**Background**

A consumer brand sells floor-care products in Europe and has them made under contract. It needs a robot vacuum cleaner that also wet-mops and finds its way by lidar. Buyers live in flats with hard floors, rugs, pets and low furniture. A sister model with two line lasers at the front will follow.

**Goals**

- Pass under furniture with 110 mm of free height, and between chair legs 400 mm apart (soft bristles may bend).
- 4000 Pa of suction.
- Clean for 60 minutes on one charge at a total draw of 65 W.
- Hold 200 ml of dust, and 180 ml of water for an hour's mopping. Stop feeding water on carpet.
- Drive at 0.25 m/s and cross square door sills of 10 mm.
- Lidar view free over at least 300 degrees.
- Sense contact at the front, and with furniture too low to pass under, at 5 N or less. Stop at stairs.
- Dust, filter, floor brush, water and mop come out without tools.
- No more than 68 dB(A) at full suction.

**Constraints**

- 50,000 a year.
- Mass up to 4 kg, dry.
- The brand's battery pack: 14.4 V, 5200 mAh, 135 x 37 x 37.8 mm over its foam pads, 400 g.
- The brand's dock: 20 V, 1.2 A. The robot drives on nose first, and two sprung contacts 68 mm apart touch it from below.
- Indoor use at 5 to 40 °C, with dust, hair and splashes from its own water.
- IEC 60335-2-2, including resistance to fire round the battery.
- The sister model should share the front mouldings.
- Factory cost up to 85 euros, without dock and packaging.

The designer's answer:

**What the brief asks of the machine**

At 3.4 kg the robot weighs 33 N. Three cases size it:

- Sill: a 35 mm wheel on a 10 mm edge has a lever of √(35² − 25²) = 24.5 mm. Half the weight on each wheel asks 16.7 N × 24.5 mm = 0.41 N m.
- Level floor: I allow 8.6 N of drag from mop, brush and carpet, so 8.6 / 2 × 0.035 = 0.15 N m per wheel.
- Energy: 14.4 V × 5.2 Ah = 75 Wh, and 75 / 65 = 69 minutes.

**Fitting everything into a low disc**

The body is 350 mm across and 97 mm high. Both wheels stand on its middle line, 230 mm apart, so it turns within its own circle. Pack, main board and caster fill the nose; blower, tank and mop fill the tail. The pack's 400 g at 94 mm ahead largely offsets 165 g of blower at 119 mm behind and the water.

| Choice | Taken | Alternative, and why it loses |
|---|---|---|
| Lidar's place | 73 mm ahead of the middle | In the middle, its collar of 41 mm radius would overlap the dust box, which begins 24 mm behind it and must lift out |
| Lidar's drive | Motor beside it, round belt 5:1 | A 12.3 mm motor under the bearing cup (z 63) would reach z 50.7, into the battery bay's roof at 53.5 |
| Wheel drive | Brushed motor, four spur stages | Three stages of 3:1 give 27:1 and ask 15 mN m of the motor at the sill; four ask 7.8 |
| Dust and water | Lift-out box, separate flat tank | One bin needs 380 ml; the box's room holds about 245 |
| Water feed | Pump, two drip nozzles | A wick goes on wetting carpet |
| Fan | 58 mm impeller, 26,000 rpm | 45 mm needs 33,500 rpm for the same tip speed, and is likely to be louder |

**Wheels that drop, and a body that should not bob**

Each closed gearbox is also the suspension arm. It pivots about its motor's axis, so the leads only twist. The gears stand in a straight line, which makes the motor plate symmetrical: one moulding serves both sides.

The arm drops 27 mm. Its spring pulls 19 N at 24 mm above the pivot, or 19 × 24 / 58.3 = 7.8 N at the wheel. The wheel carries about 11 N (33 N less about 4 on the mop, 2 on the brush and 5 on the caster), so the arm rests on its upper stop while coasting. Traction of 4.3 N, 40 mm below the pivot, adds 4.3 × 40 / 58.3 = 3 N to the spring's 7.8: too near 11 to call the ride height fixed. The wheel loads must be weighed, and the spring softened if the body rises. A square 10 mm edge asks a friction of tan 44° = 1.0. Two staggered rows of 2 mm lugs are there to hook on it.

**Drives**

| Axis | Ratio | Load at output | At the motor, before losses | Motor |
|---|---|---|---|---|
| Wheel, 82 rpm | 52.9 | 0.15 N m; sill 0.41; peak available 0.6 | 2.8; 7.8 mN m | 5 W |
| Main brush, 1250 rpm | 10.9 | 0.07 N m (9.2 W) | 6.4 mN m | 18 W |
| Side brush, 150 rpm | 42.9 | 0.03 N m | 0.7 mN m | 2 W |
| Lidar, 360 rpm | 5 | 0.005 N m (0.2 W) | 1 mN m | 0.5 W |

The wheel axle runs in sintered bushes of 6 and 4 mm. Wheels and side brush share one motor pinion.

**A brush that follows the floor without losing air**

The roller is 146 mm long and 42 mm over its tips. It floats on trunnions 51 mm ahead of its axis, 2.2 mm down and 5.3 mm up, on two skids that let the tips reach 1 mm into the pile. A silicone bellows joins its 60 x 15 mm mouth to the dust box. Its fold is only 0.6 mm thick, because the module's own weight must bend it.

Air then passes flap, filter, duct and blower. Tip speed is π × 0.058 × 433 = 79 m/s, so 4000 Pa asks a pressure coefficient of 4000 / (1.2 × 79²) = 0.53. The exhaust passes over foam and leaves by the left grille.

**Feeling walls, low shelves and stairs**

The bumper slides 3 mm on pegs against two steel leaves. A leaf of 9 x 0.5 mm with 42 mm free gives about 0.7 N/mm, which makes some 2.8 N for the pair at full stroke. The lidar's cap stands on its own sprung slider with 1.5 mm of travel and a switch. Four cliff sensors look down. The edge sensor looks out of the gap of about 9 mm behind the bumper's right end.

**Pieces, materials and tools**

At 50,000 a year nearly every shape is worth a mould.

| Pieces | Material | Process |
|---|---|---|
| Chassis, bottom cover | PC-ABS V0, for fire | Injection moulding |
| Upper shell, bumper, fascia, wheel housings, duct, tank, mop plate | ABS | Injection moulding; slides for grille and front opening |
| Top cover, lid | PC-ABS | Injection moulding, paint |
| Dust box, buttons, window, turntable, lidar hood | PC | Injection moulding |
| Motor plates, wheel gear trays, brush housing | PA6-GF30, for warm motors and lasting loads | Injection moulding |
| Gears | Acetal and PA6, alternating in the wheel drives | Injection moulding |
| Wheel axles, caster stem | Steel C10C | Cold heading, zinc |
| Bumper and mop leaves, charging contacts | 301, spring steel, brass | Stamping |
| Bellows, tank plug | Silicone | Compression moulding |
| Tyres | TPE | Moulded over PA6 hubs |
| Roller core, blades | ABS, TPE | Extruded, cut |
| Seals, flap, cloth | Foam, EPDM, fabric | Die cutting |

Most mouldings have walls of about 2 to 2.5 mm and coves at the main inside corners. Edges where mould halves shut on each other lean 3 degrees. Gates stay off running faces.

Bought: pack, blower, pump, motors, ranging head, sensors, bearings, bushes, pins and screws. The fascia carries two blind pockets, which take the sister model's line lasers.

**Wiring, assembly and care**

Most plugs line the main board's edge, and bundles run over the bays. Leads to keys, antenna, lidar and main brush have service loops, so they are plugged in before their groups are seated.

The chassis takes caster, sensors, wheel arms, side brush drive, duct, blower, pump, fascia, main board and dust box. The upper shell arrives with lidar, keys and lid fitted. Then come bumper, brush module, battery and bottom cover, and last roller, guard, side brush, tank and mop.

The user lifts out the dust box, unclips the brush guard, draws out the tank and pulls the caster by hand. The side brush has one screw.

**Check against the brief**

The square sill holds up release until the caster's ramp has been tried, and the lidar's view until its posts are slimmer.

| Target | Verdict |
|---|---|
| 110 mm height; 400 mm gap | Met: 97; 350 |
| 4 kg | Met by estimate: 3.4 |
| 4000 Pa | Blower rated for it; to be tested at the brush |
| 60 min at 65 W | 69 by calculation, if 65 W is enough: blower (45 W) and drive outputs (12.4 W) leave 7.6 W for motor losses and electronics. A power budget must show what suction lasts the hour; to be tested |
| 200 ml dust | Met: 138.6 × 47.1 × 37.5 mm = 245 ml |
| 180 ml water | About 218 by estimate; to be tested, with the pump held to 3 ml a minute for the hour |
| No water on carpet; stairs | Sensors fitted; to be tested. A full tank stands 23 mm above the nozzles: the stopped pump must hold that head, or a shut-off valve be added. No cliff sensor looks behind, so the control must let the robot reverse only over ground it has just crossed. It also backs off its dock, which the manual must keep away from stairs |
| 0.25 m/s | Met at 14.4 V: 82 rpm on a 35 mm wheel is 0.3. A pack down to 12 V gives 0.25 at best, so the motor's winding must be chosen for that |
| 10 mm sill | Counted as missed on a square edge: wheel torque suffices, but the climb is unproven; bevelled sills to be tested. The edge stands above the caster roller's axle at 9 mm, so the roller cannot climb it, and a fork with a round front would strike first, at 63 degrees. The fork's front is therefore a ramp of 35 degrees, which begins 11.4 mm above the floor and ends at 2, just ahead of the roller. A roller large enough has no room, since the caster's well fills the space between nose and pack. Lifting the nose 10 mm at the roller, 130 ahead of the wheels, would sink the mop's middle, about 100 behind them, by 10 × 100 / 130 = 7.7; the mop gives only 1.2, and then takes weight off the tyres. Whether they can push the nose up the ramp with the mop on must be tried. The brush lifts only 5.3 and unloads them too; if they fail, mop and brush need more lift |
| 300 degrees | Likely missed: seen from the axis, three posts of about 7.4 leave 338, but each post shades laser and receiver at different bearings, for some 10 degrees each. That leaves 360 − 3 × 20 = 300, less the lenses' width. The posts must be slimmer, then tested |
| 5 N contact | Springs stay below it: about 2.8 N at the bumper, but up to 2 × 2.3 = 4.6 N at the lidar's cap; to be tested with switches and friction |
| Tool-free care | Met: catches, snaps and magnets hold box, filter, roller, tank and mop |
| 5 to 40 °C; dust, hair, splashes | To be tested: gearboxes are closed and felt guards the roller's ends; the pack's heat at 40 °C must be worked out |
| 68 dB(A); IEC 60335-2-2 | To be tested; plain ABS under the pack would feed a fire, so the bottom cover is moulded in the chassis's PC-ABS V0, which costs more |
| Pack and dock | Met: the bay leaves 0.2 mm above the pack's foam and about 0.6 mm at its sides; contacts 16 mm wide cover the 68 mm pitch |
| Shared front | Pockets are in place, but blind: the mould needs changeable inserts, which open their floors for the lasers; to be tested |
| 85 euros | Not costed; brushed motors, the common motor plate and the shared pinion serve it |

Open until settled:

- The brush's weight beats the bellows' stiffness by only about a quarter (estimate), so its drop must be checked on first mouldings.
- With the mop off and the tank full, about 1 N rests on the caster. The control must hold speeding up forward and braking in reverse to 0.5 m/s²: at 3.6 kg with water, and a centre of mass some 45 mm up (estimate), the nose lifts at 1 × 130 / (3.6 × 45) = 0.8. Braking before stairs presses the nose down and needs no limit. The caster's load must be weighed on the first robots.
- About 20 N on the open lid, past its stop, may yield its hinges; by estimate the robot tips first, but not if it is held. The stop must be made to give way before the hinges do.

design.py (build123d, millimetres) builds the pieces and their assembly, and ends with product, the parts list, where each made piece names the folder of its shop programs. Its other words: bodies: what moves as one, the first standing still; joins: how the copies of a body hold; joints: a tree, each at 0 in the pose drawn; stops: copies that meet at the end of a range; couples: gears, screws, belts and cables; rolls: how it runs on the floor; springs: their two ends; cables: drawn only; order: each copy with the way it comes from, and how far; show: about six seconds of the product at work; along: threaded on before the wire is fixed; bends: pressed aside as the other moves; limbs: a latch, tab or flap that bends as part of its piece; yearly: how many are made in a year; spec: the ratings, loads, sizes and flows of such a product; drives: what moves each axis. Part 1 of 5:

FILE: design.py
"""Robot vacuum cleaner and mop with lidar. The nose points to -x, the robot's right side to +y."""

import math

from build123d import *


# ---- Mouldings and screws
WALL, THIN = 2.5, 2.0
DRAFT, DEEP_DRAFT = 1.0, 0.6
SHUT_OFF = 3  # draft of the edges along which one half of a mould shuts on the other
COVE, THIN_COVE = WALL / 2, THIN / 2  # radii of the inside corners between walls
GATE_WELL_D, GATE_WELL_DEPTH = 2.4, 0.6  # sinks a pin gate's vestige below a face that runs
BIG, SMALL = 2.9, 2.2  # thread-forming screws
PILOT = {BIG: 2.3, SMALL: 1.7}
CLEAR = {BIG: 3.3, SMALL: 2.6}
BOSS = {BIG: 6.4, SMALL: 5.2}

# ---- Skin
HEIGHT, RADIUS = 97, 175
DECK_R, DECK_Z, DECK_FLAT_R, DECK_EDGE_Z = 164, 82, 150, 80
FOOT_R, SHOULDER_R, SHOULDER_Z, CURL = 174.5, 173.8, 62, 32
RIM_R, RIM_Z, TAIL_RIM = 169.6, 79.4, (168.6, 76.5)  # the bumper stands higher than side walls and tank
TURRET_X, COLLAR_R, COLLAR_Z, COLLAR_FOOT_R = -73, 41.3, 83.6, 49
SEAM_X, SEAM_GAP, BOW_R, BOW_BLEND = -23.5, 0.8, 63.5, 25
BUTTON_Y, BUTTON_D, BUTTON_STROKE, BUTTON_PLAY = 62, 18.6, 0.3, 0.4
BUMPER_END_X, BUMPER_LOW_Z, BUMPER_STROKE = 10.5, 19, 3
STRIP_END_X, STRIP_Z0, STRIP_Z1 = -17, 18, 27
OPENING_Y, OPENING_Z0, OPENING_Z1, OPENING_R = 70.5, 30.5, 70, 7
FASCIA_Y, FASCIA_Z0, FASCIA_Z1, FASCIA_R, GLASS_X, GLASS_Y = 66, 34, 66.5, 165.5, -160.5, 38.5
SIDE_X, SIDE_Z0, TAIL_ANGLE, NOTCH_Y = 20.5, 22, 48, 20
SIDE_FOOT_R = DECK_R + 2.8  # the inner edges of a side wall's two ends lean out to it
SIDE_END_ANGLE = math.degrees(math.acos(SIDE_X / DECK_R))
GRILLE_ANGLE, GRILLE_Z, GRILLE_PITCH, GRILLE_RISE, GRILLE_COLUMNS = 66.2, 45.5, 2.9, 5, 25
GRILLE_HOLES = (3.4, 2.9, 2.4, 2.0)  # from the middle row outward
CAP_R, CAP_Z0, CAP_DISC_R, CAP_POST_R, HOOD_R = 40, 90.5, 37.4, 35.4, 31

# ---- Chassis
FLOOR_Z0, FLOOR_Z1, TUB_R, TUB_Z = 20.5, 23, 163.5, 72
COVER_Z0, COVER_Z1, COVER_RIM_Z = 11, 13, 17.7
SHELL_Z0, SHELL_Z1, SUNK_Z = 74, 76.5, 70.5
BAY_Z = 56.5  # top of the brush bay and of the dust well's walls
BATTERY_X, BATTERY, BATTERY_ROOF_Z = -94, (37, 135, 37.8), 53.5
WELL_X0, WELL_X1, WELL_Y0, WELL_Y1 = 23, 78.5, -78, 72.3
SHELF_Y, SHELF_Z = 96.6, 39.5
TOWER_Z, LEAF_Z, LEAF_ANGLE, LEAF_LENGTH, LEAF_T = 64, 42, 151.5, 47, 0.5
BUMP_SWITCH_ANGLE, SWITCH_Z, EDGE_SENSOR_ANGLE = 141, 58, 84.5
PEG_R, PEG_ANGLES, STRIP_SCREW_R, STRIP_SCREW_ANGLES = 158, (122, 152), 169, (122, 150)


def polar(r, angle, about=(0, 0)):
    return about[0] + r * math.cos(math.radians(angle)), about[1] + r * math.sin(math.radians(angle))


def both(*points):
    """Each point on the right side, then its twin on the left."""
    return [(x, side * y) for x, y in points for side in (1, -1)]


TOWERS = both((-126, 84), (2, 152), (34, 87), (57, 143), (135, 70))
COVER_SCREWS = [*both((-123, 64), (55, 122), (95, 110)), (-62, 77), (-81, -82)]
TOP_SCREWS = both((-116, 44), (-46, 56), (-46, 90))
STRIP_SCREWS = both(*(polar(STRIP_SCREW_R, a) for a in STRIP_SCREW_ANGLES))
PEGS = both(*(polar(PEG_R, a) for a in PEG_ANGLES))
LEAF_SCREW_R = 156
LEAF_SCREWS = both(polar(LEAF_SCREW_R, LEAF_ANGLE))
FASCIA_SCREWS = both((-141, 48))
CLIFF_SENSORS = [(-148, 33, 90), (-148, -33, 90), (-24, 150.5, 0), (-24, -150.5, 0)]  # x, y, turn
CONTACT_X, CONTACT_Y, CONTACT_SCREW_Y, CONTACT_T = -130, 34, 49, 0.5
CARPET_AT, SPEAKER_AT, LID_MAGNET_AT, SPRUE_PAD_AT = (-97, -107), (61, -97), (146, 50), (0, 0)
FINGER_WELL, FINGER_WELL_Z = (55, 76, -95, WELL_Y0 + 1), 61.5
SOCKET_SCREW, SOCKET_Z = (-103, -76), 44
CABLE_FORKS = [(-16, 63, 30, 3), (-5, 62, 35, 1.6), (-15, -62, -38, 1.6)]  # x, y, heading, gap: fan, pump, speaker
HINGE_X, HINGE_Z, HINGE_Y, HINGE_D, NECK_W, LID_OPEN = -37, 77, 75, 4.6, 22, 90
SADDLES = [side * (HINGE_Y + way * (NECK_W / 2 + 2.5)) for side in (1, -1) for way in (1, -1)]

# ---- Gearing: each stage is (module, teeth of the wheel); every pinion has 12 teeth. Teeth, pins and thrust faces run in PTFE grease
PINION, SHIFT, BACKLASH, PIN_D, PIN_LENGTH, FLAT = 12, 0.3, 0.14, 2, 14, 0.3
GEAR_GATE_AT = (4.2, 0)  # outside the thrust face
WHEEL_STAGES = ((0.5, 28), (0.6, 32), (0.7, 34), (0.8, 36))
BRUSH_STAGES = ((0.7, 28), (0.7, 28), (0.7, 24))
SWEEP_STAGES = ((0.5, 42), (0.5, 42), (0.5, 42))
WHEEL_CASE, BRUSH_CASE, SWEEP_CASE = 10, 12.2, 11.5  # depths inside
MOTOR_BOSS, BRUSH_MOTOR_BOSS, BOSS_PLAY = 6.2, 10, 0.06  # each motor is centred by its bearing boss


def train(stages, headings):
    """Shafts from the motor's at the origin to the output: x, y and the turn at which the teeth mesh."""
    shafts = [(0, 0, 0)]
    for (module, teeth), heading in zip(stages, headings):
        x, y, turn = shafts[-1]
        shafts.append((*polar(module * (PINION + teeth) / 2, heading, (x, y)), heading + 180 - (180 - (heading - turn) * PINION) / teeth))
    return shafts


WHEEL_SHAFTS = train(WHEEL_STAGES, (0, 0, 0, 0))
BRUSH_SHAFTS = train(BRUSH_STAGES, (0, 0, 0))
SWEEP_SHAFTS = train(SWEEP_STAGES, (185, 260, 295))

# ---- Drive wheels
WHEEL_R, TYRE_W, TRACK_Y, HUB_R, LUGS = 35, 18, 115, 30, 20
ARM, PIVOT_Z, ARM_Y, DROP = WHEEL_SHAFTS[-1][0], 40, 127.5, 28
ARM_TILT = math.degrees(math.asin((PIVOT_Z - WHEEL_R) / ARM))
PIVOT_X = -ARM * math.cos(math.radians(ARM_TILT))
ARM_SCREWS = [(17, 12.6), (17, -12.6), (ARM + 18.4, 0)]
CURB_X0, CURB_X1, CURB_Y0, CURB_Y1, ARM_ROOF_Z = -75.3, 39.8, 101.5, 143.1, 57.5
TYRE_HOOD_Z = SHELL_Z0 - 0.6  # leaves room for the vestige of its sprue
HOUSING_SCREWS = [(45.5, 110), (45.5, 133), (-44, 148.5)]
SPRING_X0, SPRING_X1, SPRING_Y, SPRING_Z, SPRING_D, SPRING_WIRE = -64, 25, 134, 64, 10, 1.1
SPRING_COILS, SPRING_FREE, SPRING_GAP = 34, 57, 0.8
HOOK_LEAN = DROP + 7  # the arm's hook leans back further than the arm swings, and so keeps the spring's loop at full drop
SPRING_LENGTH = SPRING_X1 - SPRING_X0 - 2 * SPRING_GAP
DROP_SWITCH_AT = (-49, 116)

# ---- Main brush
ROLLER_X, ROLLER_R, ROLLER_Y0, ROLLER_Y1, CORE_D, CORE_SQUARE = -14, 20, -66, 80, 20, 8
HOOD_Y0, HOOD_Y1, HOOD_Z0, MOUTH_Y, MOUTH_Z0, MOUTH_Z1 = -72.5, 89, 8, 30, 25.5, 40.5
TIP_R = ROLLER_R + 1  # the guard's skids hold the axis at ROLLER_R, so the floor bends blades and bristles by 1
ROLLER_ROOM_R, ROLLER_HOOD_R, ROLLER_POSE = TIP_R + 0.7, TIP_R + 2.7, 45  # at rest the floor lies between two strips
FLOAT_X, FLOAT_Z, FLOAT_ARMS, FLOAT_LIFT, FLOAT_DROP = -65, 24, (-14, 58), 6, 2.5
RAMP_FOOT_X, RAMP_NOSE = -37.5, (-54, 12)
BRUSH_REACH, BRUSH_SLOPE = BRUSH_SHAFTS[-1][0], 35
BRUSH_SCREWS = [(13.6, 15.2), (13.6, -15.2), (-16.3, 0)]
GUARD_CATCHES = (-46, 44)

# ---- Side brush and caster
SWEEP_AT, SWEEP_POSE, SWEEP_ARM, SWEEP_REACH = (-94, 112), 136, 44, 76
SWEEP_MOTOR_AT = (SWEEP_AT[0] - SWEEP_SHAFTS[-1][0], SWEEP_AT[1] + SWEEP_SHAFTS[-1][1])
SWEEP_Z = FLOOR_Z1 + THIN + SWEEP_CASE
SWEEP_SCREWS, SWEEP_EARS = [(-0.5, -16.8), (-25.5, 8.5)], [(1.5, -42), (-33.5, -8.5)]
CASTER_X, CASTER_TRAIL, CASTER_R, FORK_R, FORK_Z = -138, 8, 9, 18.6, 30

# ---- Lidar under the hood
LIDAR_POSE, BELT_Z, BELT_D, BELT_R, PULLEY_R = 165, 75.6, 1.5, 30, 6
LIDAR_MOTOR_AT = (47, 0)
LIDAR_EARS = both(polar(45, 60), polar(45, 135))
CAP_POST_ANGLES = (60, 180, 300)
CAP_POSTS = [polar(CAP_POST_R, a) for a in CAP_POST_ANGLES]
HOOD_SCREWS, OPTICS_SCREWS = both((-14, 15)), both((2, 17))
CODE_R, CODE_TEETH, CODE_TOOTH, INDEX_TOOTH, TROUGH_W, TROUGH_Z = 21.5, 15, 4.5, 2, 10, 68.5
FORK_SCREW = (-CODE_R, 7)
CAP_STROKE, SLIDER_T, SLIDER_NOSE_X, CAP_SWITCH_AT = 1.5, 2, -45.5, (31, -25)
CAP_SPRING_X, CAP_SPRING_Y, CAP_SPRING_D, CAP_SPRING_WIRE = 2, 43.5, 4, 0.4
CAP_SPRING_COILS, CAP_SPRING_FREE, CAP_SPRING_LENGTH = 7, 11.5, 10
EYE_Z, EYES = 84.5, ((-13.5, 8.5), (17.5, 11))  # y and diameter: laser, receiver

# ---- Dust box, fan, tank and mop
BOX_X0, BOX_X1, BOX_Y, BOX_Z1, FILTER_X = 24, 74.5, 72, 75.5, 63.5
OUTLET_Y, OUTLET_Z0, OUTLET_Z1, INLET_RISE = 23, SHELF_Z + 1, 49.5, 4
COVER_CATCHES, COVER_CATCH_X = ((1, 0), (-1, 45), (-1, -45)), BOX_X1 - 12  # above (1) or below (-1) the box, and y
FAN_X, FAN_R, FAN_Z0, FAN_Z1, EYE_D = 119, 37, 54.5, 69, 32
FAN_SCREWS = [polar(43, a, (FAN_X, 0)) for a in (55, 120, -60)]
DUCT_SCREWS = both((87, 32))
TANK_X, TANK_Y, TANK_Z0, TANK_Z1, TANK_R, WING_COVE = 83, 95.5, 20.2, 36.5, 164.7, 0.6
TONGUE_IN, SUMP_Z, SUMP_R, HUMP_LEAN = THIN + 1.35, TANK_Z0 - 4, 165, 45  # the tank's floor is dished inside its welding tongue
CATCH_X, CATCH_Z, CHANNEL_Z, BARB_X, FILL_AT, FILL_Z = 100, 32.5, 28, 155, (125, -55), TANK_Z1 - 1.2
LATCH_OPEN, CATCH_OPEN = 4.4, 2.8  # degrees that free the dust box and the tank
PUMP_Y, PUMP_Z, PUMP_SCREWS = 86, 27, [(46, 86), (62, 97.5)]
BAIL_X0, BAIL_Y, BAIL_Z, BAIL_D, BAIL_REACH, BAIL_BENDS = 40, -13, BOX_Z1 + 1, 1.6, 30, (2.4, 6, 6, 2.4)
FLAP_T, FLAP_HINGE_Z, FLAP_OPEN, FLAP_PEGS = 0.5, 45.5, 70, [(y, 48.5) for y in (-22, 0, 22)]
BOX_MAGNET_AT, TANK_MAGNET_AT = (45, 60), (92, 55)  # y and z; x and y
DRIP_X, DRIP_Y, HOSE_Z, HOSE_D, HOSE_BORE, PUMP_OUTLET_Z, ORIFICE = 70, 60, 16.7, 4, 2, 33, 0.6
MOP_X, MOP_R, CLOTH_T, MOP_GUIDES, MOP_MAGNETS, DRIPS = 42, 160, 3, both((112, 62)), both((104, 40)), both((DRIP_X, DRIP_Y))
MOP_RISE, MOP_PRELOAD, MOP_LEAF_T, MOP_LEAF_W, MOP_LEAF_BEND, MOP_LEAF_Z = 1.2, 1.2, 0.4, 10, 2, 12.3
MOP_SCREW_X, MOP_PEG_X, MOP_PEG_D = 135, 139.5, 2

# ---- Boards
BOARD_Z, BOARD_T, KEY_Z, KEY_T = 57.5, 1.6, 72, 1.2
BOARD_OUTLINE = [(-144, -58), (-132, -70), (-76, -70), (-76, -19), (-92, -19), (-92, 19), (-76, 19), (-76, 70), (-132, 70), (-144, 58)]
BOARD_SCREWS = both((-134, 57.5), (-98, 44))
# Plugs of the main board: x, y of the mouth, and the way it faces
PLUGS = {"battery": (-91, -70, 270), "dock": (-106, -70, 270), "left sensors": (-121, -70, 270), "right sensors": (-121, 70, 90), "side brush": (-104, 70, 90),
         "left wheel": (-76, -59, 0), "main brush": (-76, -45.5, 0), "lidar": (-76, -35, 0), "speaker": (-76, -24.5, 0), "right wheel": (-76, 59, 0), "fan": (-76, 42.3, 0), "pump": (-76, 26.8, 0),
         "ranger": (-144, 22, 180), "left key": (-109, -56, None), "right key": (-109, 56, None)}
RADIO_AT = (-139.5, -25.5)
KEY_OUTLINE, KEY_SCREWS = (-25, 7, -14, 14), both((0, 10.5))

CUT, KEEP = Mode.SUBTRACT, Mode.INTERSECT
UP, DOWN, FRONT, REAR, RIGHT, LEFT = [0, 0, 1], [0, 0, -1], [-1, 0, 0], [1, 0, 0], [0, 1, 0], [0, -1, 0]
ALONG_X = Plane.YZ  # sketches in y and z, extruded along x
ALONG_Y = Plane.XZ  # sketches in x and z, extruded along -y


# ================================================================ Sketches and features
def outline(points, r=0):
    """A closed sketch with corners of radius r. A third number is the radius of the arc that ends at that point (+ turns right)."""
    with BuildSketch() as sketch:
        with BuildLine():
            for a, b in zip([points[-1], *points], points):
                RadiusArc(a[:2], b[:2], b[2]) if len(b) > 2 else Line(a[:2], b)
        make_face()
        if r:
            fillet(sketch.vertices(), r)
    return sketch.face()


def rect(x0, x1, y0, y1, r=0):
    (x0, x1), (y0, y1) = sorted((x0, x1)), sorted((y0, y1))
    return outline([(x0, y0), (x1, y0), (x1, y1), (x0, y1)], r)


def disc(d, at=(0, 0)):
    return Face(Wire.make_circle(d / 2, Plane((at[0], at[1], 0))))


def discs(d, points):
    return [disc(d, at) for at in points]


def tangents(circles):
    """For circles (x, y, r) listed anticlockwise: the two ends of each straight that runs round them."""
    ends = []
    for a, b in zip(circles, [*circles[1:], circles[0]]):
        out = math.degrees(math.atan2(b[1] - a[1], b[0] - a[0]) - math.acos((a[2] - b[2]) / math.dist(a[:2], b[:2])))
        ends.append((polar(a[2], out, a), polar(b[2], out, b), out))
    return ends


def wrap(circles, grow=0):
    """The sketch that a belt round these circles would enclose."""
    circles = [(x, y, r + grow) for x, y, r in circles]
    ends, edges = tangents(circles), []
    for circle, (_, arrive, before), (leave, on, after) in zip(circles, [ends[-1], *ends], ends):
        edges += [Edge.make_three_point_arc(arrive, polar(circle[2], before + (after - before) % 360 / 2, circle), leave), Edge.make_line(leave, on)]
    return Face(Wire(edges))


def slot(a, b, width):
    return wrap([(*a, width / 2), (*b, width / 2)])


def prism(sketch, z0, z1, draft=0, on=Plane.XY):
    """The sketch at z0, extruded to z1 and narrowing on its way by the draft."""
    way = (0, 0, math.copysign(1, z1 - z0))
    solid = extrude(Pos(0, 0, z0) * sketch, abs(z1 - z0), way, mode=Mode.PRIVATE).solid()
    if draft:
        solid = solid.draft([f for f in solid.faces() if abs(f.normal_at().Z) < 1e-6], Plane((0, 0, z0), z_dir=way), draft)
    return solid.moved(on.location)


def pad(sketches, z0, z1, draft=0, on=Plane.XY, mode=Mode.ADD):
    add([prism(s, z0, z1, draft, on) for s in (sketches if isinstance(sketches, list) else [sketches])], mode=mode)


def pocket(sketches, z0, z1, draft=0, on=Plane.XY):
    pad(sketches, z0, z1, draft, on, CUT)


def rounded(solid, r, way=UP):
    """The solid with the edges round one end rounded; way points to that end."""
    return solid.fillet(r, solid.faces().sort_by(Axis((0, 0, 0), way))[-1].edges())


def flared(solid, r, way=DOWN):
    """The solid with a cove round the end that stands on a wall or floor; way points to that end."""
    foot = solid.faces().sort_by(Axis((0, 0, 0), way))[-1]
    floor = Solid.make_cylinder(3 * RADIUS, 1, Plane(foot.center(), z_dir=way))
    both_ = solid.fuse(floor).solid()
    return both_.fillet(r, [edge for edge in both_.edges() if foot.distance_to(edge @ 0.5) < 1e-4]) - floor


def revolved(points, at=(0, 0), start=0, arc=360):
    """The profile (r, z), revolved about an upright axis."""
    solid = revolve(Plane.XZ * outline(points), Axis.Z, arc, mode=Mode.PRIVATE).solid()
    return solid.moved(Location((at[0], at[1], 0), (0, 0, start)))


def turn(points, at=(0, 0), mode=Mode.ADD):
    add(revolved(points, at), mode=mode)


def pilots(points, z0, z1, screw, on=Plane.XY):
    """Cored holes for thread-forming screws, open at z0."""
    pocket(discs(PILOT[screw] + 0.1, points), z0, z1, DEEP_DRAFT, on)


def lead_ins(d, points, z, way, size=0.3, on=Plane.XY):
    """Chamfers at the mouths of bores that run from z along way (+1 or -1)."""
    cone = [(0, z), (d / 2 + size, z), (d / 2 - 0.2, z + way * (size + 0.2)), (0, z + way * (size + 0.2))]
    add([revolved(cone, at).moved(on.location) for at in points], mode=CUT)


def bosses(points, z0, z1, screw, depth=8):
    """Screw bosses that rise from z0, with their pilot holes."""
    pad(discs(BOSS[screw] + abs(z1 - z0) / 48, points), z0, z1, DEEP_DRAFT)
    pilots(points, z1, z1 - math.copysign(depth, z1 - z0), screw)


def posts(points, z0, z1, screw, depth=8):
    """Tall screw bosses, cored from under the floor at z0."""
    bosses(points, z0 + WALL, z1, screw, depth)
    pocket(discs(BOSS[screw] - 1.8, points), z0, z1 - depth - 1.5, DEEP_DRAFT)


def ribs(lines, z0, z1, root=1.3):
    """Straight ribs (x0, y0, x1, y1) that rise from z0."""
    pad([slot(line[:2], line[2:], root) for line in lines], z0, z1, DEEP_DRAFT)


def both_lines(*lines):
    return [(x0, side * y0, x1, side * y1) for x0, y0, x1, y1 in lines for side in (1, -1)]


def spur(module, teeth, shift):
    """Involute teeth of 20 degrees, the first on +x."""
    pitch, pressure = module * teeth / 2, math.radians(20)
    base, tip, root = pitch * math.cos(pressure), pitch + module * (1 + shift), pitch - module * (1.25 - shift)

    def half(r):
        roll = math.acos(min(base / r, 1))
        return math.degrees((math.pi / 2 + 2 * shift * math.tan(pressure) - BACKLASH / 2) / teeth + math.tan(pressure) - pressure - math.tan(roll) + roll)

    low, edges = max(base, root), []
    flank = (low, (2 * low + tip) / 3, tip)
    for k in range(teeth):
        a, after = 360 * k / teeth, 360 * (k + 1) / teeth
        up, down = [polar(r, a - half(r)) for r in flank], [polar(r, a + half(r)) for r in flank[::-1]]
        gap = [down[-1], polar(root, a + half(low)), polar(root, after - half(low)), polar(low, after - half(low))]
        edges += [Edge.make_three_point_arc(*up), Edge.make_line(up[-1], down[0]), Edge.make_three_point_arc(*down)]
        edges += [Edge.make_line(p, q) for p, q in zip(gap, gap[1:]) if math.dist(p, q) > 1e-6]
    return Face(Wire(edges))


def skin(z0, inset=0, rim=(RIM_R, RIM_Z)):
    """The robot's side from z0 up to its rim, as the outside or, with inset, a face within the wall."""
    foot = SHOULDER_R + (FOOT_R - SHOULDER_R) * (SHOULDER_Z - z0) / (SHOULDER_Z - SIDE_Z0)
    return [(foot - inset, z0), (SHOULDER_R - inset, SHOULDER_Z), (rim[0] - inset, rim[1], -CURL)]


def within_skin(z0, inset=0, above=0):
    """All that lies inside that face."""
    return revolved([(0, z0), *skin(z0, inset), *([(RIM_R - inset, RIM_Z + above)] if above else []), (0, RIM_Z + above)])


# ================================================================ Covers
def ahead_of_seam(gap):
    """The deck ahead of the lid's seam, which bows round the turret."""
    x, bow, blend = SEAM_X + gap, BOW_R + gap, BOW_BLEND - gap
    meet = math.degrees(math.acos((SEAM_X + BOW_BLEND - TURRET_X) / (BOW_R + BOW_BLEND)))
    y = polar(BOW_R + BOW_BLEND, meet)[1]
    return outline([(-200, -200), (x, -200), (x, -y), (*polar(bow, -meet, (TURRET_X, 0)), blend), (*polar(bow, meet, (TURRET_X, 0)), -bow), (x, y, blend), (x, 200), (-200, 200)])


DECK = [(0, DECK_Z), (DECK_FLAT_R, DECK_Z), (DECK_R - 0.8, DECK_EDGE_Z + 0.3, 52), (DECK_R - 0.05, DECK_EDGE_Z - 0.6, 1), (DECK_R, SHELL_Z1),
        (DECK_R - 2, SHELL_Z1), (DECK_R - 2.2, DECK_EDGE_Z - 1.9), (DECK_FLAT_R, DECK_Z - WALL, -50), (0, DECK_Z - WALL)]


def make_top_cover():
    under = DECK_Z - WALL
    with BuildPart() as cover:
        turn(DECK)
        pad(ahead_of_seam(0), SHELL_Z0, DECK_Z + 1, 4, mode=KEEP)
        # The deck rises in a collar round the turret
        turn([(COLLAR_R, under), (COLLAR_FOOT_R, under), (COLLAR_FOOT_R, DECK_Z), (COLLAR_R + 1.6, COLLAR_Z, 12.5), (COLLAR_R, COLLAR_Z - 0.5, -1.2)], (TURRET_X, 0))
        pocket(disc(2 * COLLAR_R + 0.1, (TURRET_X, 0)), under, HEIGHT, -DRAFT)
        pocket(discs(BUTTON_D + 0.6, both((TURRET_X, BUTTON_Y))), under, DECK_Z)
        ribs(both_lines(*[(HINGE_X - 9, y, SEAM_X - 1.8, y) for y in (56, 92)]), under, SHELL_Z1 + 0.3, 1.5)  # carry the open lid's stop
        bosses(TOP_SCREWS, under, SUNK_Z, BIG, 8.5)
    return cover.part


def neck_band(side):
    """The width of a swan neck, with its draft."""
    return prism(rect(HINGE_X - 6, HINGE_X + 20, side * HINGE_Y - NECK_W / 2, side * HINGE_Y + NECK_W / 2), DECK_Z - 1, HINGE_Z - 20, SHUT_OFF)


def make_lid():
    under, x, z = DECK_Z - WALL, HINGE_X, HINGE_Z
    neck = outline([(x + 14.1, under + 1), (x + 14.05, z), (x + 2.5, z - 13.8, 14.05), (x + 2.32, z), (x - 2.32, z), (x - 2.5, z - 15), (x + 0.6, z - 17.6, -2.6), (x + 17.6, z, -17.6), (x + 17.8, under + 1)])
    with BuildPart() as lid:
        turn(DECK)
        pocket(ahead_of_seam(SEAM_GAP / 2), SHELL_Z0, DECK_Z + 1, -DEEP_DRAFT)
        # Two swan necks reach under the top cover
        add([prism(neck, -100, 100, on=ALONG_Y) & neck_band(side) for side in (1, -1)])
        for side in (1, -1):
            pad(disc(HINGE_D, (x, z)), side * HINGE_Y - NECK_W / 2 - 4.5, side * HINGE_Y + NECK_W / 2 + 4.5, on=ALONG_Y)
        # Ribs and the magnet's cup
        ribs([(8, -146, 8, 146), (90, -116, 90, 116), (120, -84, 120, 84), *both_lines((8, 100, 90, 100), (90, 25, 144, 25), (90, 70, 120, 70))], under, under - 2.4)
        pad(disc(9.4, LID_MAGNET_AT), under + 1, SHELL_Z1, DRAFT)
        pocket(disc(6.1, LID_MAGNET_AT), SHELL_Z1, SHELL_Z1 + 3)
    return lid.part


def make_lid_pad():
    """Brakes a swan neck, and holds the lid open."""
    with BuildPart() as foam:
        pad(rect(-9.5, 9.5, -6, 0), 0, 2.5)
    return foam.part


def make_button():
    """It rides on its switch; the flange stays clear of the cover, so that no tolerance can hold the switch down."""
    under, r = DECK_Z - WALL - BUTTON_PLAY, BUTTON_D / 2
    with BuildPart() as button:
        turn([(0, DECK_Z - 0.8), (r - 1.2, DECK_Z - 0.2, -55), (r - 0.4, DECK_Z - 0.2), (r, DECK_Z - 0.6), (r, under), (r + 1.2, under), (r + 1.2, under - 1.2),
              (r - 1.4, under - 1.2), (r - 1.5, under + 0.8), (1.6, under + 0.4), (1.5, KEY_Z + KEY_T + 4.3), (0, KEY_Z + KEY_T + 4.3)])
    return button.part


SUNK_OUTLINE = [(-124, -56), (-97, -95), (-27, -95), (-27, -32), (-10.5, -16), (-10.5, 16), (-27, 32), (-27, 95), (-97, 95), (-124, 56)]


def side_wall_plan(side, inset=0):
    """The plan of a side wall, from the bumper's gap to the tank."""
    rear = [polar(inset, TAIL_ANGLE + 90, polar(r, TAIL_ANGLE + 0.1)) for r in (140, 200)]
    return outline([(x, side * y) for x, y in [(SIDE_X + inset, 140), *rear, (SIDE_X + inset, 200)]])


def grille_holes(side):
    """Seven staggered rows of holes, largest in the middle. All are cored along y by oval pins, so that they are as wide as high where they meet the wall."""
    last, holes = GRILLE_COLUMNS // 2, []
    for row, column in [(row, column) for row in range(-3, 4) for column in range(-last, last + 1) if (row + column) % 2 == 0]:
        r = GRILLE_HOLES[max(abs(row), abs(column) - last + 3)] / 2
        x, y = polar(FOOT_R, GRILLE_ANGLE + math.degrees(column * GRILLE_PITCH / FOOT_R))
        z, half = GRILLE_Z + row * GRILLE_RISE, r * y / FOOT_R
        hole = slot((x, z - r + half), (x, z + r - half), 2 * half)
        holes.append(prism(hole, -side * (y - 6), -side * (y + 2), on=ALONG_Y))
    return holes


def neck_slots():
    return [prism(rect(HINGE_X - 3.5, HINGE_X + 18.8, y - NECK_W / 2 - 0.3, y + NECK_W / 2 + 0.3), SUNK_Z - 3, RIM_Z, -SHUT_OFF) for y in (HINGE_Y, -HINGE_Y)]


def make_upper_shell():
    lidar = [(TURRET_X + x, y) for x, y in LIDAR_EARS]
    keys = [(TURRET_X + x, side * BUTTON_Y + y) for side in (1, -1) for x, y in KEY_SCREWS]
    with BuildPart() as shell:
        turn([(0, SHELL_Z1), (DECK_R, SHELL_Z1), (DECK_R + 0.1, TUB_Z), (DECK_R - 2.6, TUB_Z), (DECK_R - 2.65, SHELL_Z0 - COVE), (DECK_R - 2.65 - COVE, SHELL_Z0, -COVE), (0, SHELL_Z0)])
        # Side walls with a flat rim round the lid
        wall = revolved([(SIDE_FOOT_R, SIDE_Z0), *skin(SIDE_Z0, 0, TAIL_RIM), (DECK_R - 1, SHELL_Z1), (DECK_R - 1, TUB_Z), (DECK_R + 0.1, TUB_Z)], start=180)
        room = revolved([(DECK_R - 2, SIDE_Z0), *skin(SIDE_Z0, WALL)[:2], (TAIL_RIM[0] - 1.4, SHELL_Z0, -CURL), (DECK_R + 0.2, SHELL_Z0), (DECK_R + 0.1, TUB_Z), (DECK_R - 2, TUB_Z)], start=180)
        for side in (1, -1):
            add((wall & prism(side_wall_plan(side), SIDE_Z0, HEIGHT, DEEP_DRAFT)) - (room & prism(side_wall_plan(side, THIN), SIDE_Z0, HEIGHT, DEEP_DRAFT)))
        # Sunk floor for lidar, keys and hinges
        sunk = outline(SUNK_OUTLINE, 8)
        add(flared(prism(Face(sunk.outer_wire().offset_2d(THIN)), SHELL_Z0, SUNK_Z - WALL, DRAFT), THIN_COVE, UP))
        add(rounded(prism(sunk, SHELL_Z1, SUNK_Z, DRAFT), THIN_COVE, DOWN), mode=CUT)
        pad(discs(BOSS[SMALL], keys), SUNK_Z, KEY_Z, DRAFT)
        pad(discs(BOSS[SMALL], keys + lidar), SUNK_Z - WALL, SUNK_Z - 6.2, DRAFT)
        pilots(keys + lidar, KEY_Z, SUNK_Z - 5, SMALL)
        pad([rect(HINGE_X - 4.7, HINGE_X + 4.7, y - 1.5, y + 1.5) for y in SADDLES], SUNK_Z, HINGE_Z + 1, DRAFT)
        pocket(slot((HINGE_X, HINGE_Z), (HINGE_X, HINGE_Z + 5), HINGE_D + 0.3), -92, 92, on=ALONG_Y)
        pocket([disc(78.5, (TURRET_X, 0)), disc(26, (TURRET_X + LIDAR_MOTOR_AT[0], LIDAR_MOTOR_AT[1])), *discs(CLEAR[BIG], TOP_SCREWS), *discs(7, both((-107, BUTTON_Y)))], SUNK_Z, SUNK_Z - WALL)
        pad([rect(HINGE_X + 18.5, HINGE_X + 20.8, y - 10, y + 10) for y in (HINGE_Y, -HINGE_Y)], SHELL_Z0, SUNK_Z, DRAFT)  # seats of the lid's pads
        add(neck_slots(), mode=CUT)
        # A recess for the finger that lifts the lid
        pad(rect(DECK_R - 6, DECK_R - 2, -17, 17), SHELL_Z0, TUB_Z, DRAFT)
        pocket(rect(DECK_R - 4, RADIUS, -15, 15, 3), SHELL_Z1, SHELL_Z0, DRAFT)
        # Collar of the dust well, screw bosses and the lid's magnet
        add(flared(prism(rect(WELL_X0 - WALL, WELL_X1 + WALL, WELL_Y0 - WALL, WELL_Y1 + WALL, 4), SHELL_Z0, BAY_Z, DEEP_DRAFT), COVE, UP))
        x0, x1, y0, y1 = FINGER_WELL  # for the finger that presses the box's latch
        add(flared(prism(rect(x0 - THIN, x1 + THIN, y0 - THIN, y1, 4), SHELL_Z0, FINGER_WELL_Z - THIN, DRAFT), THIN_COVE, UP))
        add(rounded(prism(rect(x0, x1, y0, y1 + 4, 2), SHELL_Z1, FINGER_WELL_Z, DRAFT), THIN_COVE, DOWN), mode=CUT)
        pocket(rect(WELL_X0, WELL_X1, WELL_Y0, WELL_Y1, 1.5), BAY_Z, RIM_Z, -DEEP_DRAFT)
        pocket(rect(WELL_X0 - 1.3, WELL_X1 + 1.3, WELL_Y0 - 1.3, WELL_Y1 + 1.3, 2.8), SHELL_Z1, SHELL_Z1 - 2, 35)
        bosses(TOWERS, SHELL_Z0, TOWER_Z, BIG, 9.5)
        pad(disc(5.2, SPRUE_PAD_AT), SHELL_Z1, HINGE_Z + 1)
        pad(disc(9.4, LID_MAGNET_AT), SHELL_Z0, SHELL_Z0 - 2.2, DRAFT)
        pocket(disc(6.1, LID_MAGNET_AT), SHELL_Z1, SHELL_Z1 - 3)
        add(grille_holes(1) + grille_holes(-1), mode=CUT)
    return shell.part


def opening_plan(grow=0):
    return rect(-OPENING_Y - grow, OPENING_Y + grow, OPENING_Z0 - grow, OPENING_Z1 + grow, OPENING_R + grow)


def bumper_side_view():
    """Its ends, rounded above and below, come down behind the strip."""
    return outline([(-200, STRIP_Z1), (STRIP_END_X - 3, STRIP_Z1), (STRIP_END_X, STRIP_Z1 - 3, 3), (STRIP_END_X + 0.2, BUMPER_LOW_Z), (BUMPER_END_X - 4, BUMPER_LOW_Z),
                    (BUMPER_END_X + 1, BUMPER_LOW_Z + 5, -5), (BUMPER_END_X + 0.3, RIM_Z - 6), (BUMPER_END_X - 5.7, RIM_Z + 0.01, -6), (-200, RIM_Z + 0.01)])


def make_bumper():
    with BuildPart() as bumper:
        add(within_skin(BUMPER_LOW_Z))
        add(within_skin(BUMPER_LOW_Z - 1, THIN + 0.2, 1), mode=CUT)
        pad(bumper_side_view(), -200, 200, on=ALONG_Y, mode=KEEP)
        # The front opening is a shallow funnel
        ring = within_skin(STRIP_Z1, 1) - prism(disc(2 * TUB_R + 2), 0, HEIGHT)
        add(prism(opening_plan(1.8), -RADIUS, -140, 3, ALONG_X) & ring)
        pocket(opening_plan(), -RADIUS, -140, 3, ALONG_X)
        # Bosses for the strip's screws run out into the wall
        for x, y in STRIP_SCREWS:
            boss = prism(wrap([(x, y, 2.4), (x - 12, y, 2.6)]), STRIP_Z1, HEIGHT) & prism(rect(y - 5, y + 5, STRIP_Z0, STRIP_Z1 + 9), x + 3, x - 15, -DRAFT, ALONG_X)
            add(boss & within_skin(STRIP_Z1, 1))
        pilots(STRIP_SCREWS, STRIP_Z1, STRIP_Z1 + 7.8, SMALL)
    return bumper.part


def make_bumper_strip():
    top = STRIP_Z0 + THIN
    with BuildPart() as strip:
        turn([(TUB_R - 2.3, STRIP_Z0), (RADIUS - 1, STRIP_Z0), (RADIUS, STRIP_Z0 + 1, -1), (RADIUS - 0.15, STRIP_Z1 - 0.4), (RADIUS - 0.6, STRIP_Z1), (RADIUS - 2.3, STRIP_Z1),
              (RADIUS - 2.47, top + THIN_COVE), (RADIUS - 2.47 - THIN_COVE, top, THIN_COVE), (TUB_R - 2.3, top)])
        side_view = outline([(-200, 0), (STRIP_END_X + 0.2, 0), (STRIP_END_X - 0.3, STRIP_Z1 - 3), (STRIP_END_X - 3.3, STRIP_Z1 + 0.01, -3), (-200, STRIP_Z1 + 0.01)])
        pad(side_view, -200, 200, on=ALONG_Y, mode=KEEP)
        # It slides on the bottom cover's pegs. The front slots guide it; the rear ones fan out, so that a slanting knock swings it and cannot jam it
        windows = [[(x - 0.2, y, 2.2), *[(*polar(BUMPER_STROKE - 0.4, a, (x - 0.2, y)), 2.2) for a in ((145, 180, 215) if abs(y) > TRACK_Y else (180,))]] for x, y in PEGS]
        pad([wrap(window, 3) for window in windows], STRIP_Z0, top)
        pocket([wrap(window) for window in windows], STRIP_Z0, top)
        pad(discs(BOSS[SMALL], STRIP_SCREWS), top, STRIP_Z1, DEEP_DRAFT)
        pad([rect(STRIP_SCREW_R + 1.6, RADIUS - 1.5, -1, 1).rotate(Axis.Z, side * a) for a in STRIP_SCREW_ANGLES for side in (1, -1)], top, STRIP_Z1, DEEP_DRAFT)
        pocket(discs(CLEAR[SMALL] - 0.1, STRIP_SCREWS), STRIP_Z0, STRIP_Z1, -DEEP_DRAFT)
    return strip.part


FASCIA_BACK_X, FASCIA_MID_Z, SURROUND_Y, SURROUND_Z, LEDGE_Y = -144.4, (FASCIA_Z0 + FASCIA_Z1) / 2, 68.4, 71.5, 31.5
RANGER_SCREWS = [(y, FASCIA_MID_Z) for y in (24, -24)]


def fascia_face(inset):
    """What lies behind the fascia's face: flat in the middle, round at the sides."""
    return prism(disc(2 * (FASCIA_R - inset)), 0, HEIGHT) & prism(rect(GLASS_X + inset, 0, -100, 100), 0, HEIGHT)


def funnel(y, grow, x0, x1):
    """A side pocket of the fascia: wide at x0, a slit at x1."""
    mouth, floor = rect(y - 5.8 - grow, y + 5.8 + grow, FASCIA_MID_Z - 13 - grow, FASCIA_MID_Z + 13 + grow), rect(y - 1.5 - grow, y + 1.5 + grow, FASCIA_MID_Z - 7 - grow, FASCIA_MID_Z + 7 + grow)
    return loft([ALONG_X.offset(x0) * mouth, ALONG_X.offset(x1) * floor], ruled=True, mode=Mode.PRIVATE).solid()

def make_fascia():
    """Shared with sibling models, whose line lasers sit in the two pockets; this model ranges by time of flight, and its pockets are blind."""
    with BuildPart() as fascia:
        pad(rect(-FASCIA_Y, FASCIA_Y, FASCIA_Z0, FASCIA_Z1, 5), FASCIA_BACK_X, -170, DRAFT, ALONG_X)
        pad(rect(-SURROUND_Y, SURROUND_Y, FASCIA_Z0, SURROUND_Z, 2), FASCIA_BACK_X, FASCIA_BACK_X - 1.8, DRAFT, ALONG_X)  # closes the gap to the bumper's opening
        add(prism(rect(THIN - FASCIA_Y, FASCIA_Y - THIN, FASCIA_Z0 + THIN, FASCIA_Z1 - THIN, 3), FASCIA_BACK_X, -170, DRAFT, ALONG_X) & fascia_face(WALL), mode=CUT)
        add([funnel(y, 1.6, GLASS_X - 0.5, GLASS_X + 9.5) for y in (45.5, -45.5)])
        add(fascia_face(0), mode=KEEP)
        add([funnel(y, 0, GLASS_X - 0.5, GLASS_X + 8) for y in (45.5, -45.5)], mode=CUT)
        pad(rect(-LEDGE_Y, LEDGE_Y, FASCIA_Z0 - 1.4, FASCIA_Z0 + 1), FASCIA_BACK_X, GLASS_X - 0.8, DRAFT, ALONG_X)  # ledge under the window
        # Seat of the window, and the ranger's view through it
        pocket(rect(-GLASS_Y - 0.1, GLASS_Y + 0.1, FASCIA_Z0 + 1.6, FASCIA_Z1 - 1.6, 1), GLASS_X, GLASS_X + 1.2, on=ALONG_X)
        pocket(rect(-18, 18, FASCIA_MID_Z - 8, FASCIA_MID_Z + 8, 2), GLASS_X, GLASS_X + WALL, on=ALONG_X)
        pad(discs(BOSS[SMALL], RANGER_SCREWS), GLASS_X + WALL, GLASS_X + 9, DRAFT, ALONG_X)
        pilots(RANGER_SCREWS, GLASS_X + 9, GLASS_X + 3, SMALL, ALONG_X)
        # Two feet
        pad([rect(y - 5.5, y + 5.5, FASCIA_Z0, FASCIA_Z0 + THIN) for _, y in FASCIA_SCREWS], FASCIA_BACK_X, FASCIA_BACK_X + 8, DEEP_DRAFT, ALONG_X)
        pocket(discs(CLEAR[BIG], FASCIA_SCREWS), FASCIA_Z0 - 1, FASCIA_Z0 + 3)
    return fascia.part


def make_window():
    with BuildPart() as window:
        pad(rect(-GLASS_Y, GLASS_Y, FASCIA_Z0 + 1.7, FASCIA_Z1 - 1.7, 1), GLASS_X + 1.2, GLASS_X - 0.3, DRAFT, ALONG_X)
    return window.part


def make_lidar_cap():
    foot = BASE_Z1 + SLIDER_T
    with BuildPart() as cap:
        turn([(0, HEIGHT - 2.4), (CAP_DISC_R + 0.3, HEIGHT - 2.4), (CAP_DISC_R + 0.4, HEIGHT - 1), (CAP_R - 1.2, HEIGHT - 1), (CAP_R - 0.1, HEIGHT - 2.1, 1.2), (CAP_R, CAP_Z0),
              (CAP_R - 2, CAP_Z0), (CAP_R - 2.1, HEIGHT - 4.4), (0, HEIGHT - 4.4)])
        pad([rect(CAP_POST_R - 2.3, CAP_POST_R + 3, -2.3, 2.3, 1).rotate(Axis.Z, a) for a in CAP_POST_ANGLES], HEIGHT - 4, foot, DEEP_DRAFT)
        pilots(CAP_POSTS, foot, foot + 8.5, SMALL)
        pocket(discs(2.4, CAP_POSTS), HEIGHT - 2.4, foot + 10, DEEP_DRAFT)
        pocket(disc(2 * GATE_WELL_D), HEIGHT - 2.4, HEIGHT - 2.4 - GATE_WELL_DEPTH)  # room for the vestige of the disc's gate
    return cap.part


def make_cap_disc():
    with BuildPart() as cap_disc:
        turn([(0, HEIGHT), (CAP_DISC_R - 4, HEIGHT), (CAP_DISC_R - 0.05, HEIGHT - 0.9, 9), (CAP_DISC_R, HEIGHT - 2.4), (0, HEIGHT - 2.4)])
    return cap_disc.part


# ================================================================ Chassis and bottom cover
BRUSH_BAY, SPOUT_NOTCH_Y, SPOUT_NOTCH_Z, BELLOWS_SLOT_Y = (-22, 20.5, -89, 96.5), 35, 48.5, 37
BRUSH_OPENING = [(-65.5, -89), (20.5, -89), (20.5, 96.5), (-42.5, 96.5), (-42.5, FLOAT_ARMS[1] + 2.5), (-70, FLOAT_ARMS[1] + 2.5),
                 (-70, FLOAT_ARMS[0] - 2.5), (-57, FLOAT_ARMS[0] - 2.5), (-57, -25), (-65.5, -25)]
FLOAT_BLOCKS = (FLOAT_ARMS[0] - 4.5, FLOAT_ARMS[1] + 4.5)
WHEEL_OPENING = [(-46, 104), (37.3, 104), (37.3, 140.6), (-61, 140.6), (-61, 122.6), (-46, 122.6)]
SWEEP_BOSSES = [(SWEEP_MOTOR_AT[0] + x, SWEEP_MOTOR_AT[1] - y) for x, y in SWEEP_EARS]


def sided(points, side):
    return [(x, side * y) for x, y in points]


def placed(sketch, x, y, angle):
    return sketch.moved(Location((x, y, 0), (0, 0, angle)))


def battery_plan(grow):
    return rect(BATTERY_X - BATTERY[0] / 2 - grow, BATTERY_X + BATTERY[0] / 2 + grow, -BATTERY[1] / 2 - grow, BATTERY[1] / 2 + grow, 1 + grow)


def curb_plan(side, inset=0):
    return rect(CURB_X0 + inset, CURB_X1 - inset, side * (CURB_Y0 + inset), side * (CURB_Y1 - inset), 1 if inset else 4.5)


def wall_notch(angle, width):
    return rect(TUB_R - 5, TUB_R + 2, -width / 2, width / 2).rotate(Axis.Z, angle)


def behind_bay_mouth():
    """The brush bay is open to the front, and its edges there lean."""
    return prism(rect(BRUSH_BAY[0], 100, -150, 150), BAY_Z, FLOOR_Z0, -SHUT_OFF)


def brush_bay_room():
    x0, x1, y0, y1 = BRUSH_BAY
    room = prism(rect(x0 - 5, x1, y0, y1), FLOOR_Z0, BAY_Z - WALL, DEEP_DRAFT)
    return room.fillet(COVE, room.edges() - room.edges().group_by(Axis.Z)[0])


def tank_bay(grow=0):
    """The tank's room or, grown by a wall, its shelf. The sides lean more than the front."""
    z0, z1 = FLOOR_Z1 if grow else FLOOR_Z0, SHELF_Z - WALL + grow
    bay = prism(rect(WELL_X1 + WALL - grow, 200, -150, 150), z0, z1, DRAFT) & prism(rect(0, 250, -SHELF_Y - grow, SHELF_Y + grow), FLOOR_Z0, HEIGHT, SHUT_OFF)
    edges = bay.edges() - bay.edges().group_by(Axis.Z)[0]
    return bay.fillet(COVE + grow, edges.filter_by(lambda edge: abs(edge.center().Y) > 1) if grow else edges)


def spout_notch():
    return prism(rect(BRUSH_BAY[1] - 2, WELL_X0 + 2, -SPOUT_NOTCH_Y, SPOUT_NOTCH_Y), FLOOR_Z0, SPOUT_NOTCH_Z, SHUT_OFF)


def bay_ports():
    """Notches from above for the battery's socket and the pump's inlet."""
    return [prism(rect(BATTERY_X - 3.6, BATTERY_X + 7.6, -73.5, -65, 1), FLOOR_Z0, BATTERY_ROOF_Z + 1, -SHUT_OFF),
            prism(rect(WELL_X1 - 2, TANK_X + 3, PUMP_Y - 4, PUMP_Y + 4), FLOOR_Z0, SHELF_Z + 2, -SHUT_OFF)]


def make_chassis():
    inside = prism(disc(2 * TUB_R - 2.4), 0, HEIGHT)
    with BuildPart() as chassis:
        turn([(0, FLOOR_Z0), (TUB_R, FLOOR_Z0), (TUB_R - 0.55, TUB_Z), (0, TUB_Z)])
        add(rounded(revolved([(0, FLOOR_Z1), (TUB_R - 3.1, FLOOR_Z1), (TUB_R - 2.55, TUB_Z), (0, TUB_Z)]), COVE, DOWN), mode=CUT)
        # Bays that open downward: battery, caster, main brush, tank
        add(flared(rounded(prism(battery_plan(3.4), FLOOR_Z1, BATTERY_ROOF_Z, DEEP_DRAFT), COVE + WALL), COVE))
        add(flared(prism(disc(2 * FORK_R + 7, (CASTER_X, 0)), FLOOR_Z1, FORK_Z + WALL, DRAFT), COVE))
        pad(rect(CASTER_X + FORK_R, BATTERY_X - BATTERY[0] / 2 - 2, -8.5, 8.5), FLOOR_Z1, FORK_Z + WALL, DRAFT)
        add(flared(prism(disc(10, (CASTER_X, 0)), FORK_Z + WALL, FORK_Z + 10.7, DRAFT), COVE))
        x0, x1, y0, y1 = BRUSH_BAY
        add(flared(prism(rect(x0 - 5, x1 + WALL, y0 - WALL, y1 + WALL, 2), FLOOR_Z1, BAY_Z, DEEP_DRAFT), COVE) & behind_bay_mouth())
        add(flared(tank_bay(WALL), COVE) & inside)
        r = TUB_R - 2.85  # a cove joins the tank's shelf to the wall
        add(revolved([(r - COVE, SHELF_Z, COVE), (r + 1, SHELF_Z), (r, SHELF_Z + COVE)], start=-35, arc=70))
        # Walls of the dust well and of the exhaust
        add(flared(prism(rect(WELL_X0 - 1.5, WELL_X1 + WALL, WELL_Y0 - WALL, WELL_Y1 + WALL), FLOOR_Z1, BAY_Z, DEEP_DRAFT), COVE))
        add(rounded(prism(rect(WELL_X0, WELL_X1, WELL_Y0, WELL_Y1, 1.5), FLOOR_Z1, BAY_Z, -DEEP_DRAFT), COVE, DOWN), mode=CUT)
        add([flared(prism(rect(x, x + WALL, -170, y), FLOOR_Z1, TUB_Z, DEEP_DRAFT), COVE) & inside for x, y in ((WELL_X1, WELL_Y0 - 3), (106, -50))])
        pad(rect(WELL_X1 + 1, 107, -52.5, -50.5), SHELF_Z, FAN_Z0, DRAFT)
        # Two ribs hold the dust box off the bellows' rim on its way in
        ribs(both_lines((WELL_X0 - 1, 55, BOX_X0 - 0.9, 55)), FLOOR_Z1, BAY_Z - 2, 1.7)
        # A ledge floors the hollow of the left side wall, so that the exhaust leaves by the grille
        pad((disc(2 * (FOOT_R - WALL - 0.3)) - disc(2 * TUB_R - 2)) & side_wall_plan(-1, THIN + 0.3), FLOOR_Z0, FLOOR_Z1)
        # Wedges on the wall follow the leaning ends of the side walls, and keep the gap behind them narrow
        cone = revolved([(TUB_R - 1, FLOOR_Z0), (SIDE_FOOT_R - 1, FLOOR_Z0), (TUB_R - 0.1, TUB_Z - 8), (TUB_R - 1, TUB_Z - 8)])
        add([cone & prism(rect(TUB_R - 3, RADIUS, -1, 1).rotate(Axis.Z, side * angle), FLOOR_Z0, TUB_Z, DEEP_DRAFT) for angle in (TAIL_ANGLE + 0.5, SIDE_END_ANGLE - 0.4) for side in (1, -1)])
        # Curbs round the wheel arms, with their saddles
        for side in (1, -1):
            pad(slot((CURB_X0 + 1.2, side * (CURB_Y1 - 1.6)), (CURB_X0 + 0.4, side * (CURB_Y1 + 0.6)), 2.4), FLOOR_Z1, PIVOT_Z - 0.5, DEEP_DRAFT)
            add(flared(prism(curb_plan(side), FLOOR_Z1, PIVOT_Z, DEEP_DRAFT), THIN_COVE) - prism(curb_plan(side, WALL), FLOOR_Z1, PIVOT_Z, -DEEP_DRAFT))
            pocket(disc(27.8, (PIVOT_X, PIVOT_Z)), -side * (CURB_Y0 - 1), -side * (CURB_Y0 + 4), on=ALONG_Y)
            pocket(disc(8.3, (PIVOT_X, PIVOT_Z)), -side * (CURB_Y1 - 4), -side * (CURB_Y1 + 1), on=ALONG_Y)
        pad([rect(-73, FLOAT_X + 4.5, y - 2, y + 2) for y in FLOAT_BLOCKS], FLOOR_Z1, FLOAT_Z + 4.5, DRAFT)
        # Sockets of carpet sensor and speaker
        pad([disc(20.4, CARPET_AT), disc(28.4, SPEAKER_AT)], FLOOR_Z1, FLOOR_Z1 + 5, DRAFT)
        pocket(disc(24.2, SPEAKER_AT), FLOOR_Z1, FLOOR_Z1 + 5, -DRAFT)
        # Screw towers and bosses
        pad(discs(11.4, TOWERS), FLOOR_Z1, TOWER_Z, DEEP_DRAFT)
        ribs(both_lines((-135, 90, -114, 69), (2, 142, 2, 162), (57, 143, 60, 150.6), (57, 143, 38.6, 138.5), (34, 76, 34, 102.5), (22, 87, 34, 87)), FLOOR_Z1, FLOOR_Z1 + 16, 1.6)
        ribs([(80, 97.5, 80, 141), (106, 97.5, 106, 122.6), (80, 122, 57, 143), (80, -122, 57, -143)], FLOOR_Z1, FLOOR_Z1 + 12, 1.6)
        pocket(discs(7.6, TOWERS), FLOOR_Z0, TOWER_Z - THIN, DEEP_DRAFT)
        pad(discs(BOSS[BIG], COVER_SCREWS), FLOOR_Z1, FLOOR_Z0 + 10.5, DRAFT)
        pad(discs(BOSS[SMALL], both((CONTACT_X, CONTACT_SCREW_Y))), FLOOR_Z1, FLOOR_Z0 + 8.5, DRAFT)
        pilots(COVER_SCREWS, FLOOR_Z0, FLOOR_Z0 + 8.5, BIG)
        pilots(both((CONTACT_X, CONTACT_SCREW_Y)), FLOOR_Z0, FLOOR_Z0 + 7, SMALL)
        posts(both(*HOUSING_SCREWS), FLOOR_Z0, PIVOT_Z, BIG)
        posts(FASCIA_SCREWS, FLOOR_Z0, FASCIA_Z0, BIG, 8.2)
        posts(SWEEP_BOSSES, FLOOR_Z0, SWEEP_Z, BIG)
        posts(LEAF_SCREWS, FLOOR_Z0, LEAF_Z, SMALL, 7)
        posts([SOCKET_SCREW], FLOOR_Z0, SOCKET_Z, SMALL, 6)
        posts(BOARD_SCREWS[:2], FLOOR_Z0, BOARD_Z, SMALL, 6)
        bosses(BOARD_SCREWS[2:], BATTERY_ROOF_Z, BOARD_Z, SMALL, 5.5)
        bosses(PUMP_SCREWS, FLOOR_Z1, PUMP_Z + 3, SMALL, 6)
        bosses(DUCT_SCREWS, SHELF_Z, OUTLET_Z1, SMALL, 7)
        posts(FAN_SCREWS, SHELF_Z - WALL, FAN_Z0 - 3, BIG, 8.5)
        # Forks that grip the harnesses on the brush bay's roof
        pad([disc(2.6, polar(gap / 2 + 1.25, heading + side * 90, (x, y))) for x, y, heading, gap in CABLE_FORKS for side in (1, -1)], BAY_Z, BAY_Z + 6.5, DRAFT)
        # The bays' rooms
        add(rounded(prism(battery_plan(0.9), FLOOR_Z0, BATTERY_ROOF_Z - WALL, DEEP_DRAFT), COVE), mode=CUT)
        add(rounded(prism(disc(2 * FORK_R + 2, (CASTER_X, 0)), FLOOR_Z0, FORK_Z, DRAFT), COVE), mode=CUT)
        add([brush_bay_room(), tank_bay(), spout_notch()], mode=CUT)
        # Room for the bellows' flange and its ears, and for the box's catches
        pocket(rect(WELL_X0, WELL_X0 + 2, -BELLOWS_SLOT_Y, BELLOWS_SLOT_Y), FLOOR_Z0, FLOOR_Z1)
        pocket(rect(WELL_X0, WELL_X0 + 2, -BELLOWS_SLOT_Y - 1.5, BELLOWS_SLOT_Y + 1.5), FLOOR_Z1, FLOOR_Z1 + 2)
        pocket([rect(COVER_CATCH_X - 5, WELL_X1 - 1.4, y - 9, y + 9, 1) for way, y in COVER_CATCHES if way < 0], FLOOR_Z0, FLOOR_Z1)
        for y in FLOAT_BLOCKS:
            pocket(slot((FLOAT_X, FLOAT_Z), (FLOAT_X, 10), 4.3), -y - 2.3, -y + 2.3, on=ALONG_Y)
        # Openings in the floor and the roofs
        pocket([outline(BRUSH_OPENING), *[outline(sided(WHEEL_OPENING, side)) for side in (1, -1)], disc(12.4, SWEEP_AT), disc(20, SPEAKER_AT),
                *[placed(rect(-8.1, 8.1, -3.6, 3.6), *at) for at in CLIFF_SENSORS], *discs(4, both((CONTACT_X, CONTACT_Y + 4))), rect(DRIP_X - 3, DRIP_X + 3, 98, 115, 2), *discs(3, DRIPS)], FLOOR_Z0, FLOOR_Z1)
        pocket(disc(16, CARPET_AT), FLOOR_Z0, FLOOR_Z1 + 5, -DEEP_DRAFT)
        pocket(disc(5.25, (CASTER_X, 0)), FORK_Z, FORK_Z + 11, -DEEP_DRAFT)
        lead_ins(5.25, [(CASTER_X, 0)], FORK_Z, 1, 0.5)  # the cones close the stem's ring as the caster is pushed in or pulled out
        lead_ins(5.5, [(CASTER_X, 0)], FORK_Z + 10.7, -1)
        pocket(discs(CLEAR[BIG], TOWERS), TOWER_Z - THIN, TOWER_Z)
        add(bay_ports(), mode=CUT)
        pocket(rect(BARB_X - 6, BARB_X + 0.4, -7, 7), SHELF_Z - WALL, SHELF_Z)
        # Notches from above: fascia, leaves, switches, exhaust, fan duct, the dust box's latch
        pocket(rect(-170, -140, -OPENING_Y - 3, OPENING_Y + 3), FORK_Z + 12, TUB_Z, -DRAFT)
        pocket([rect(-170, -140, -OPENING_Y - 2.7, OPENING_Y + 2.7) & (disc(340) - disc(2 * TUB_R - 6.6))], OPENING_Z0 - 3, FORK_Z + 12, -DRAFT)
        pocket([wall_notch(side * BUMP_SWITCH_ANGLE, 13) for side in (1, -1)] + [wall_notch(EDGE_SENSOR_ANGLE, 8)], SWITCH_Z, TUB_Z, -DEEP_DRAFT)
        pocket([wall_notch(side * (LEAF_ANGLE + 1), LEAF_FOOT + 6) for side in (1, -1)], LEAF_Z, TUB_Z, -DRAFT)
        pocket(wall_notch(-54.5, 22), SHELF_Z, TUB_Z, -DRAFT)
        pocket(rect(WELL_X1 - 1, WELL_X1 + 4, -30.2, 30.2), SHELF_Z, BAY_Z, -DRAFT)
        pocket(rect(56, 76, WELL_Y0 - 4, WELL_Y0 + 1), BAY_Z - 7, BAY_Z, -DRAFT)
    return chassis.part


COVER_OUTSIDE = [(0, COVER_Z0), (145, COVER_Z0), (157, COVER_RIM_Z - THIN), (TUB_R - 0.5, COVER_RIM_Z - THIN), (TUB_R - 0.5, COVER_RIM_Z)]
COVER_BRUSH_OPENING = (RAMP_NOSE[0] - 1.5, 16, -88.5, 96)
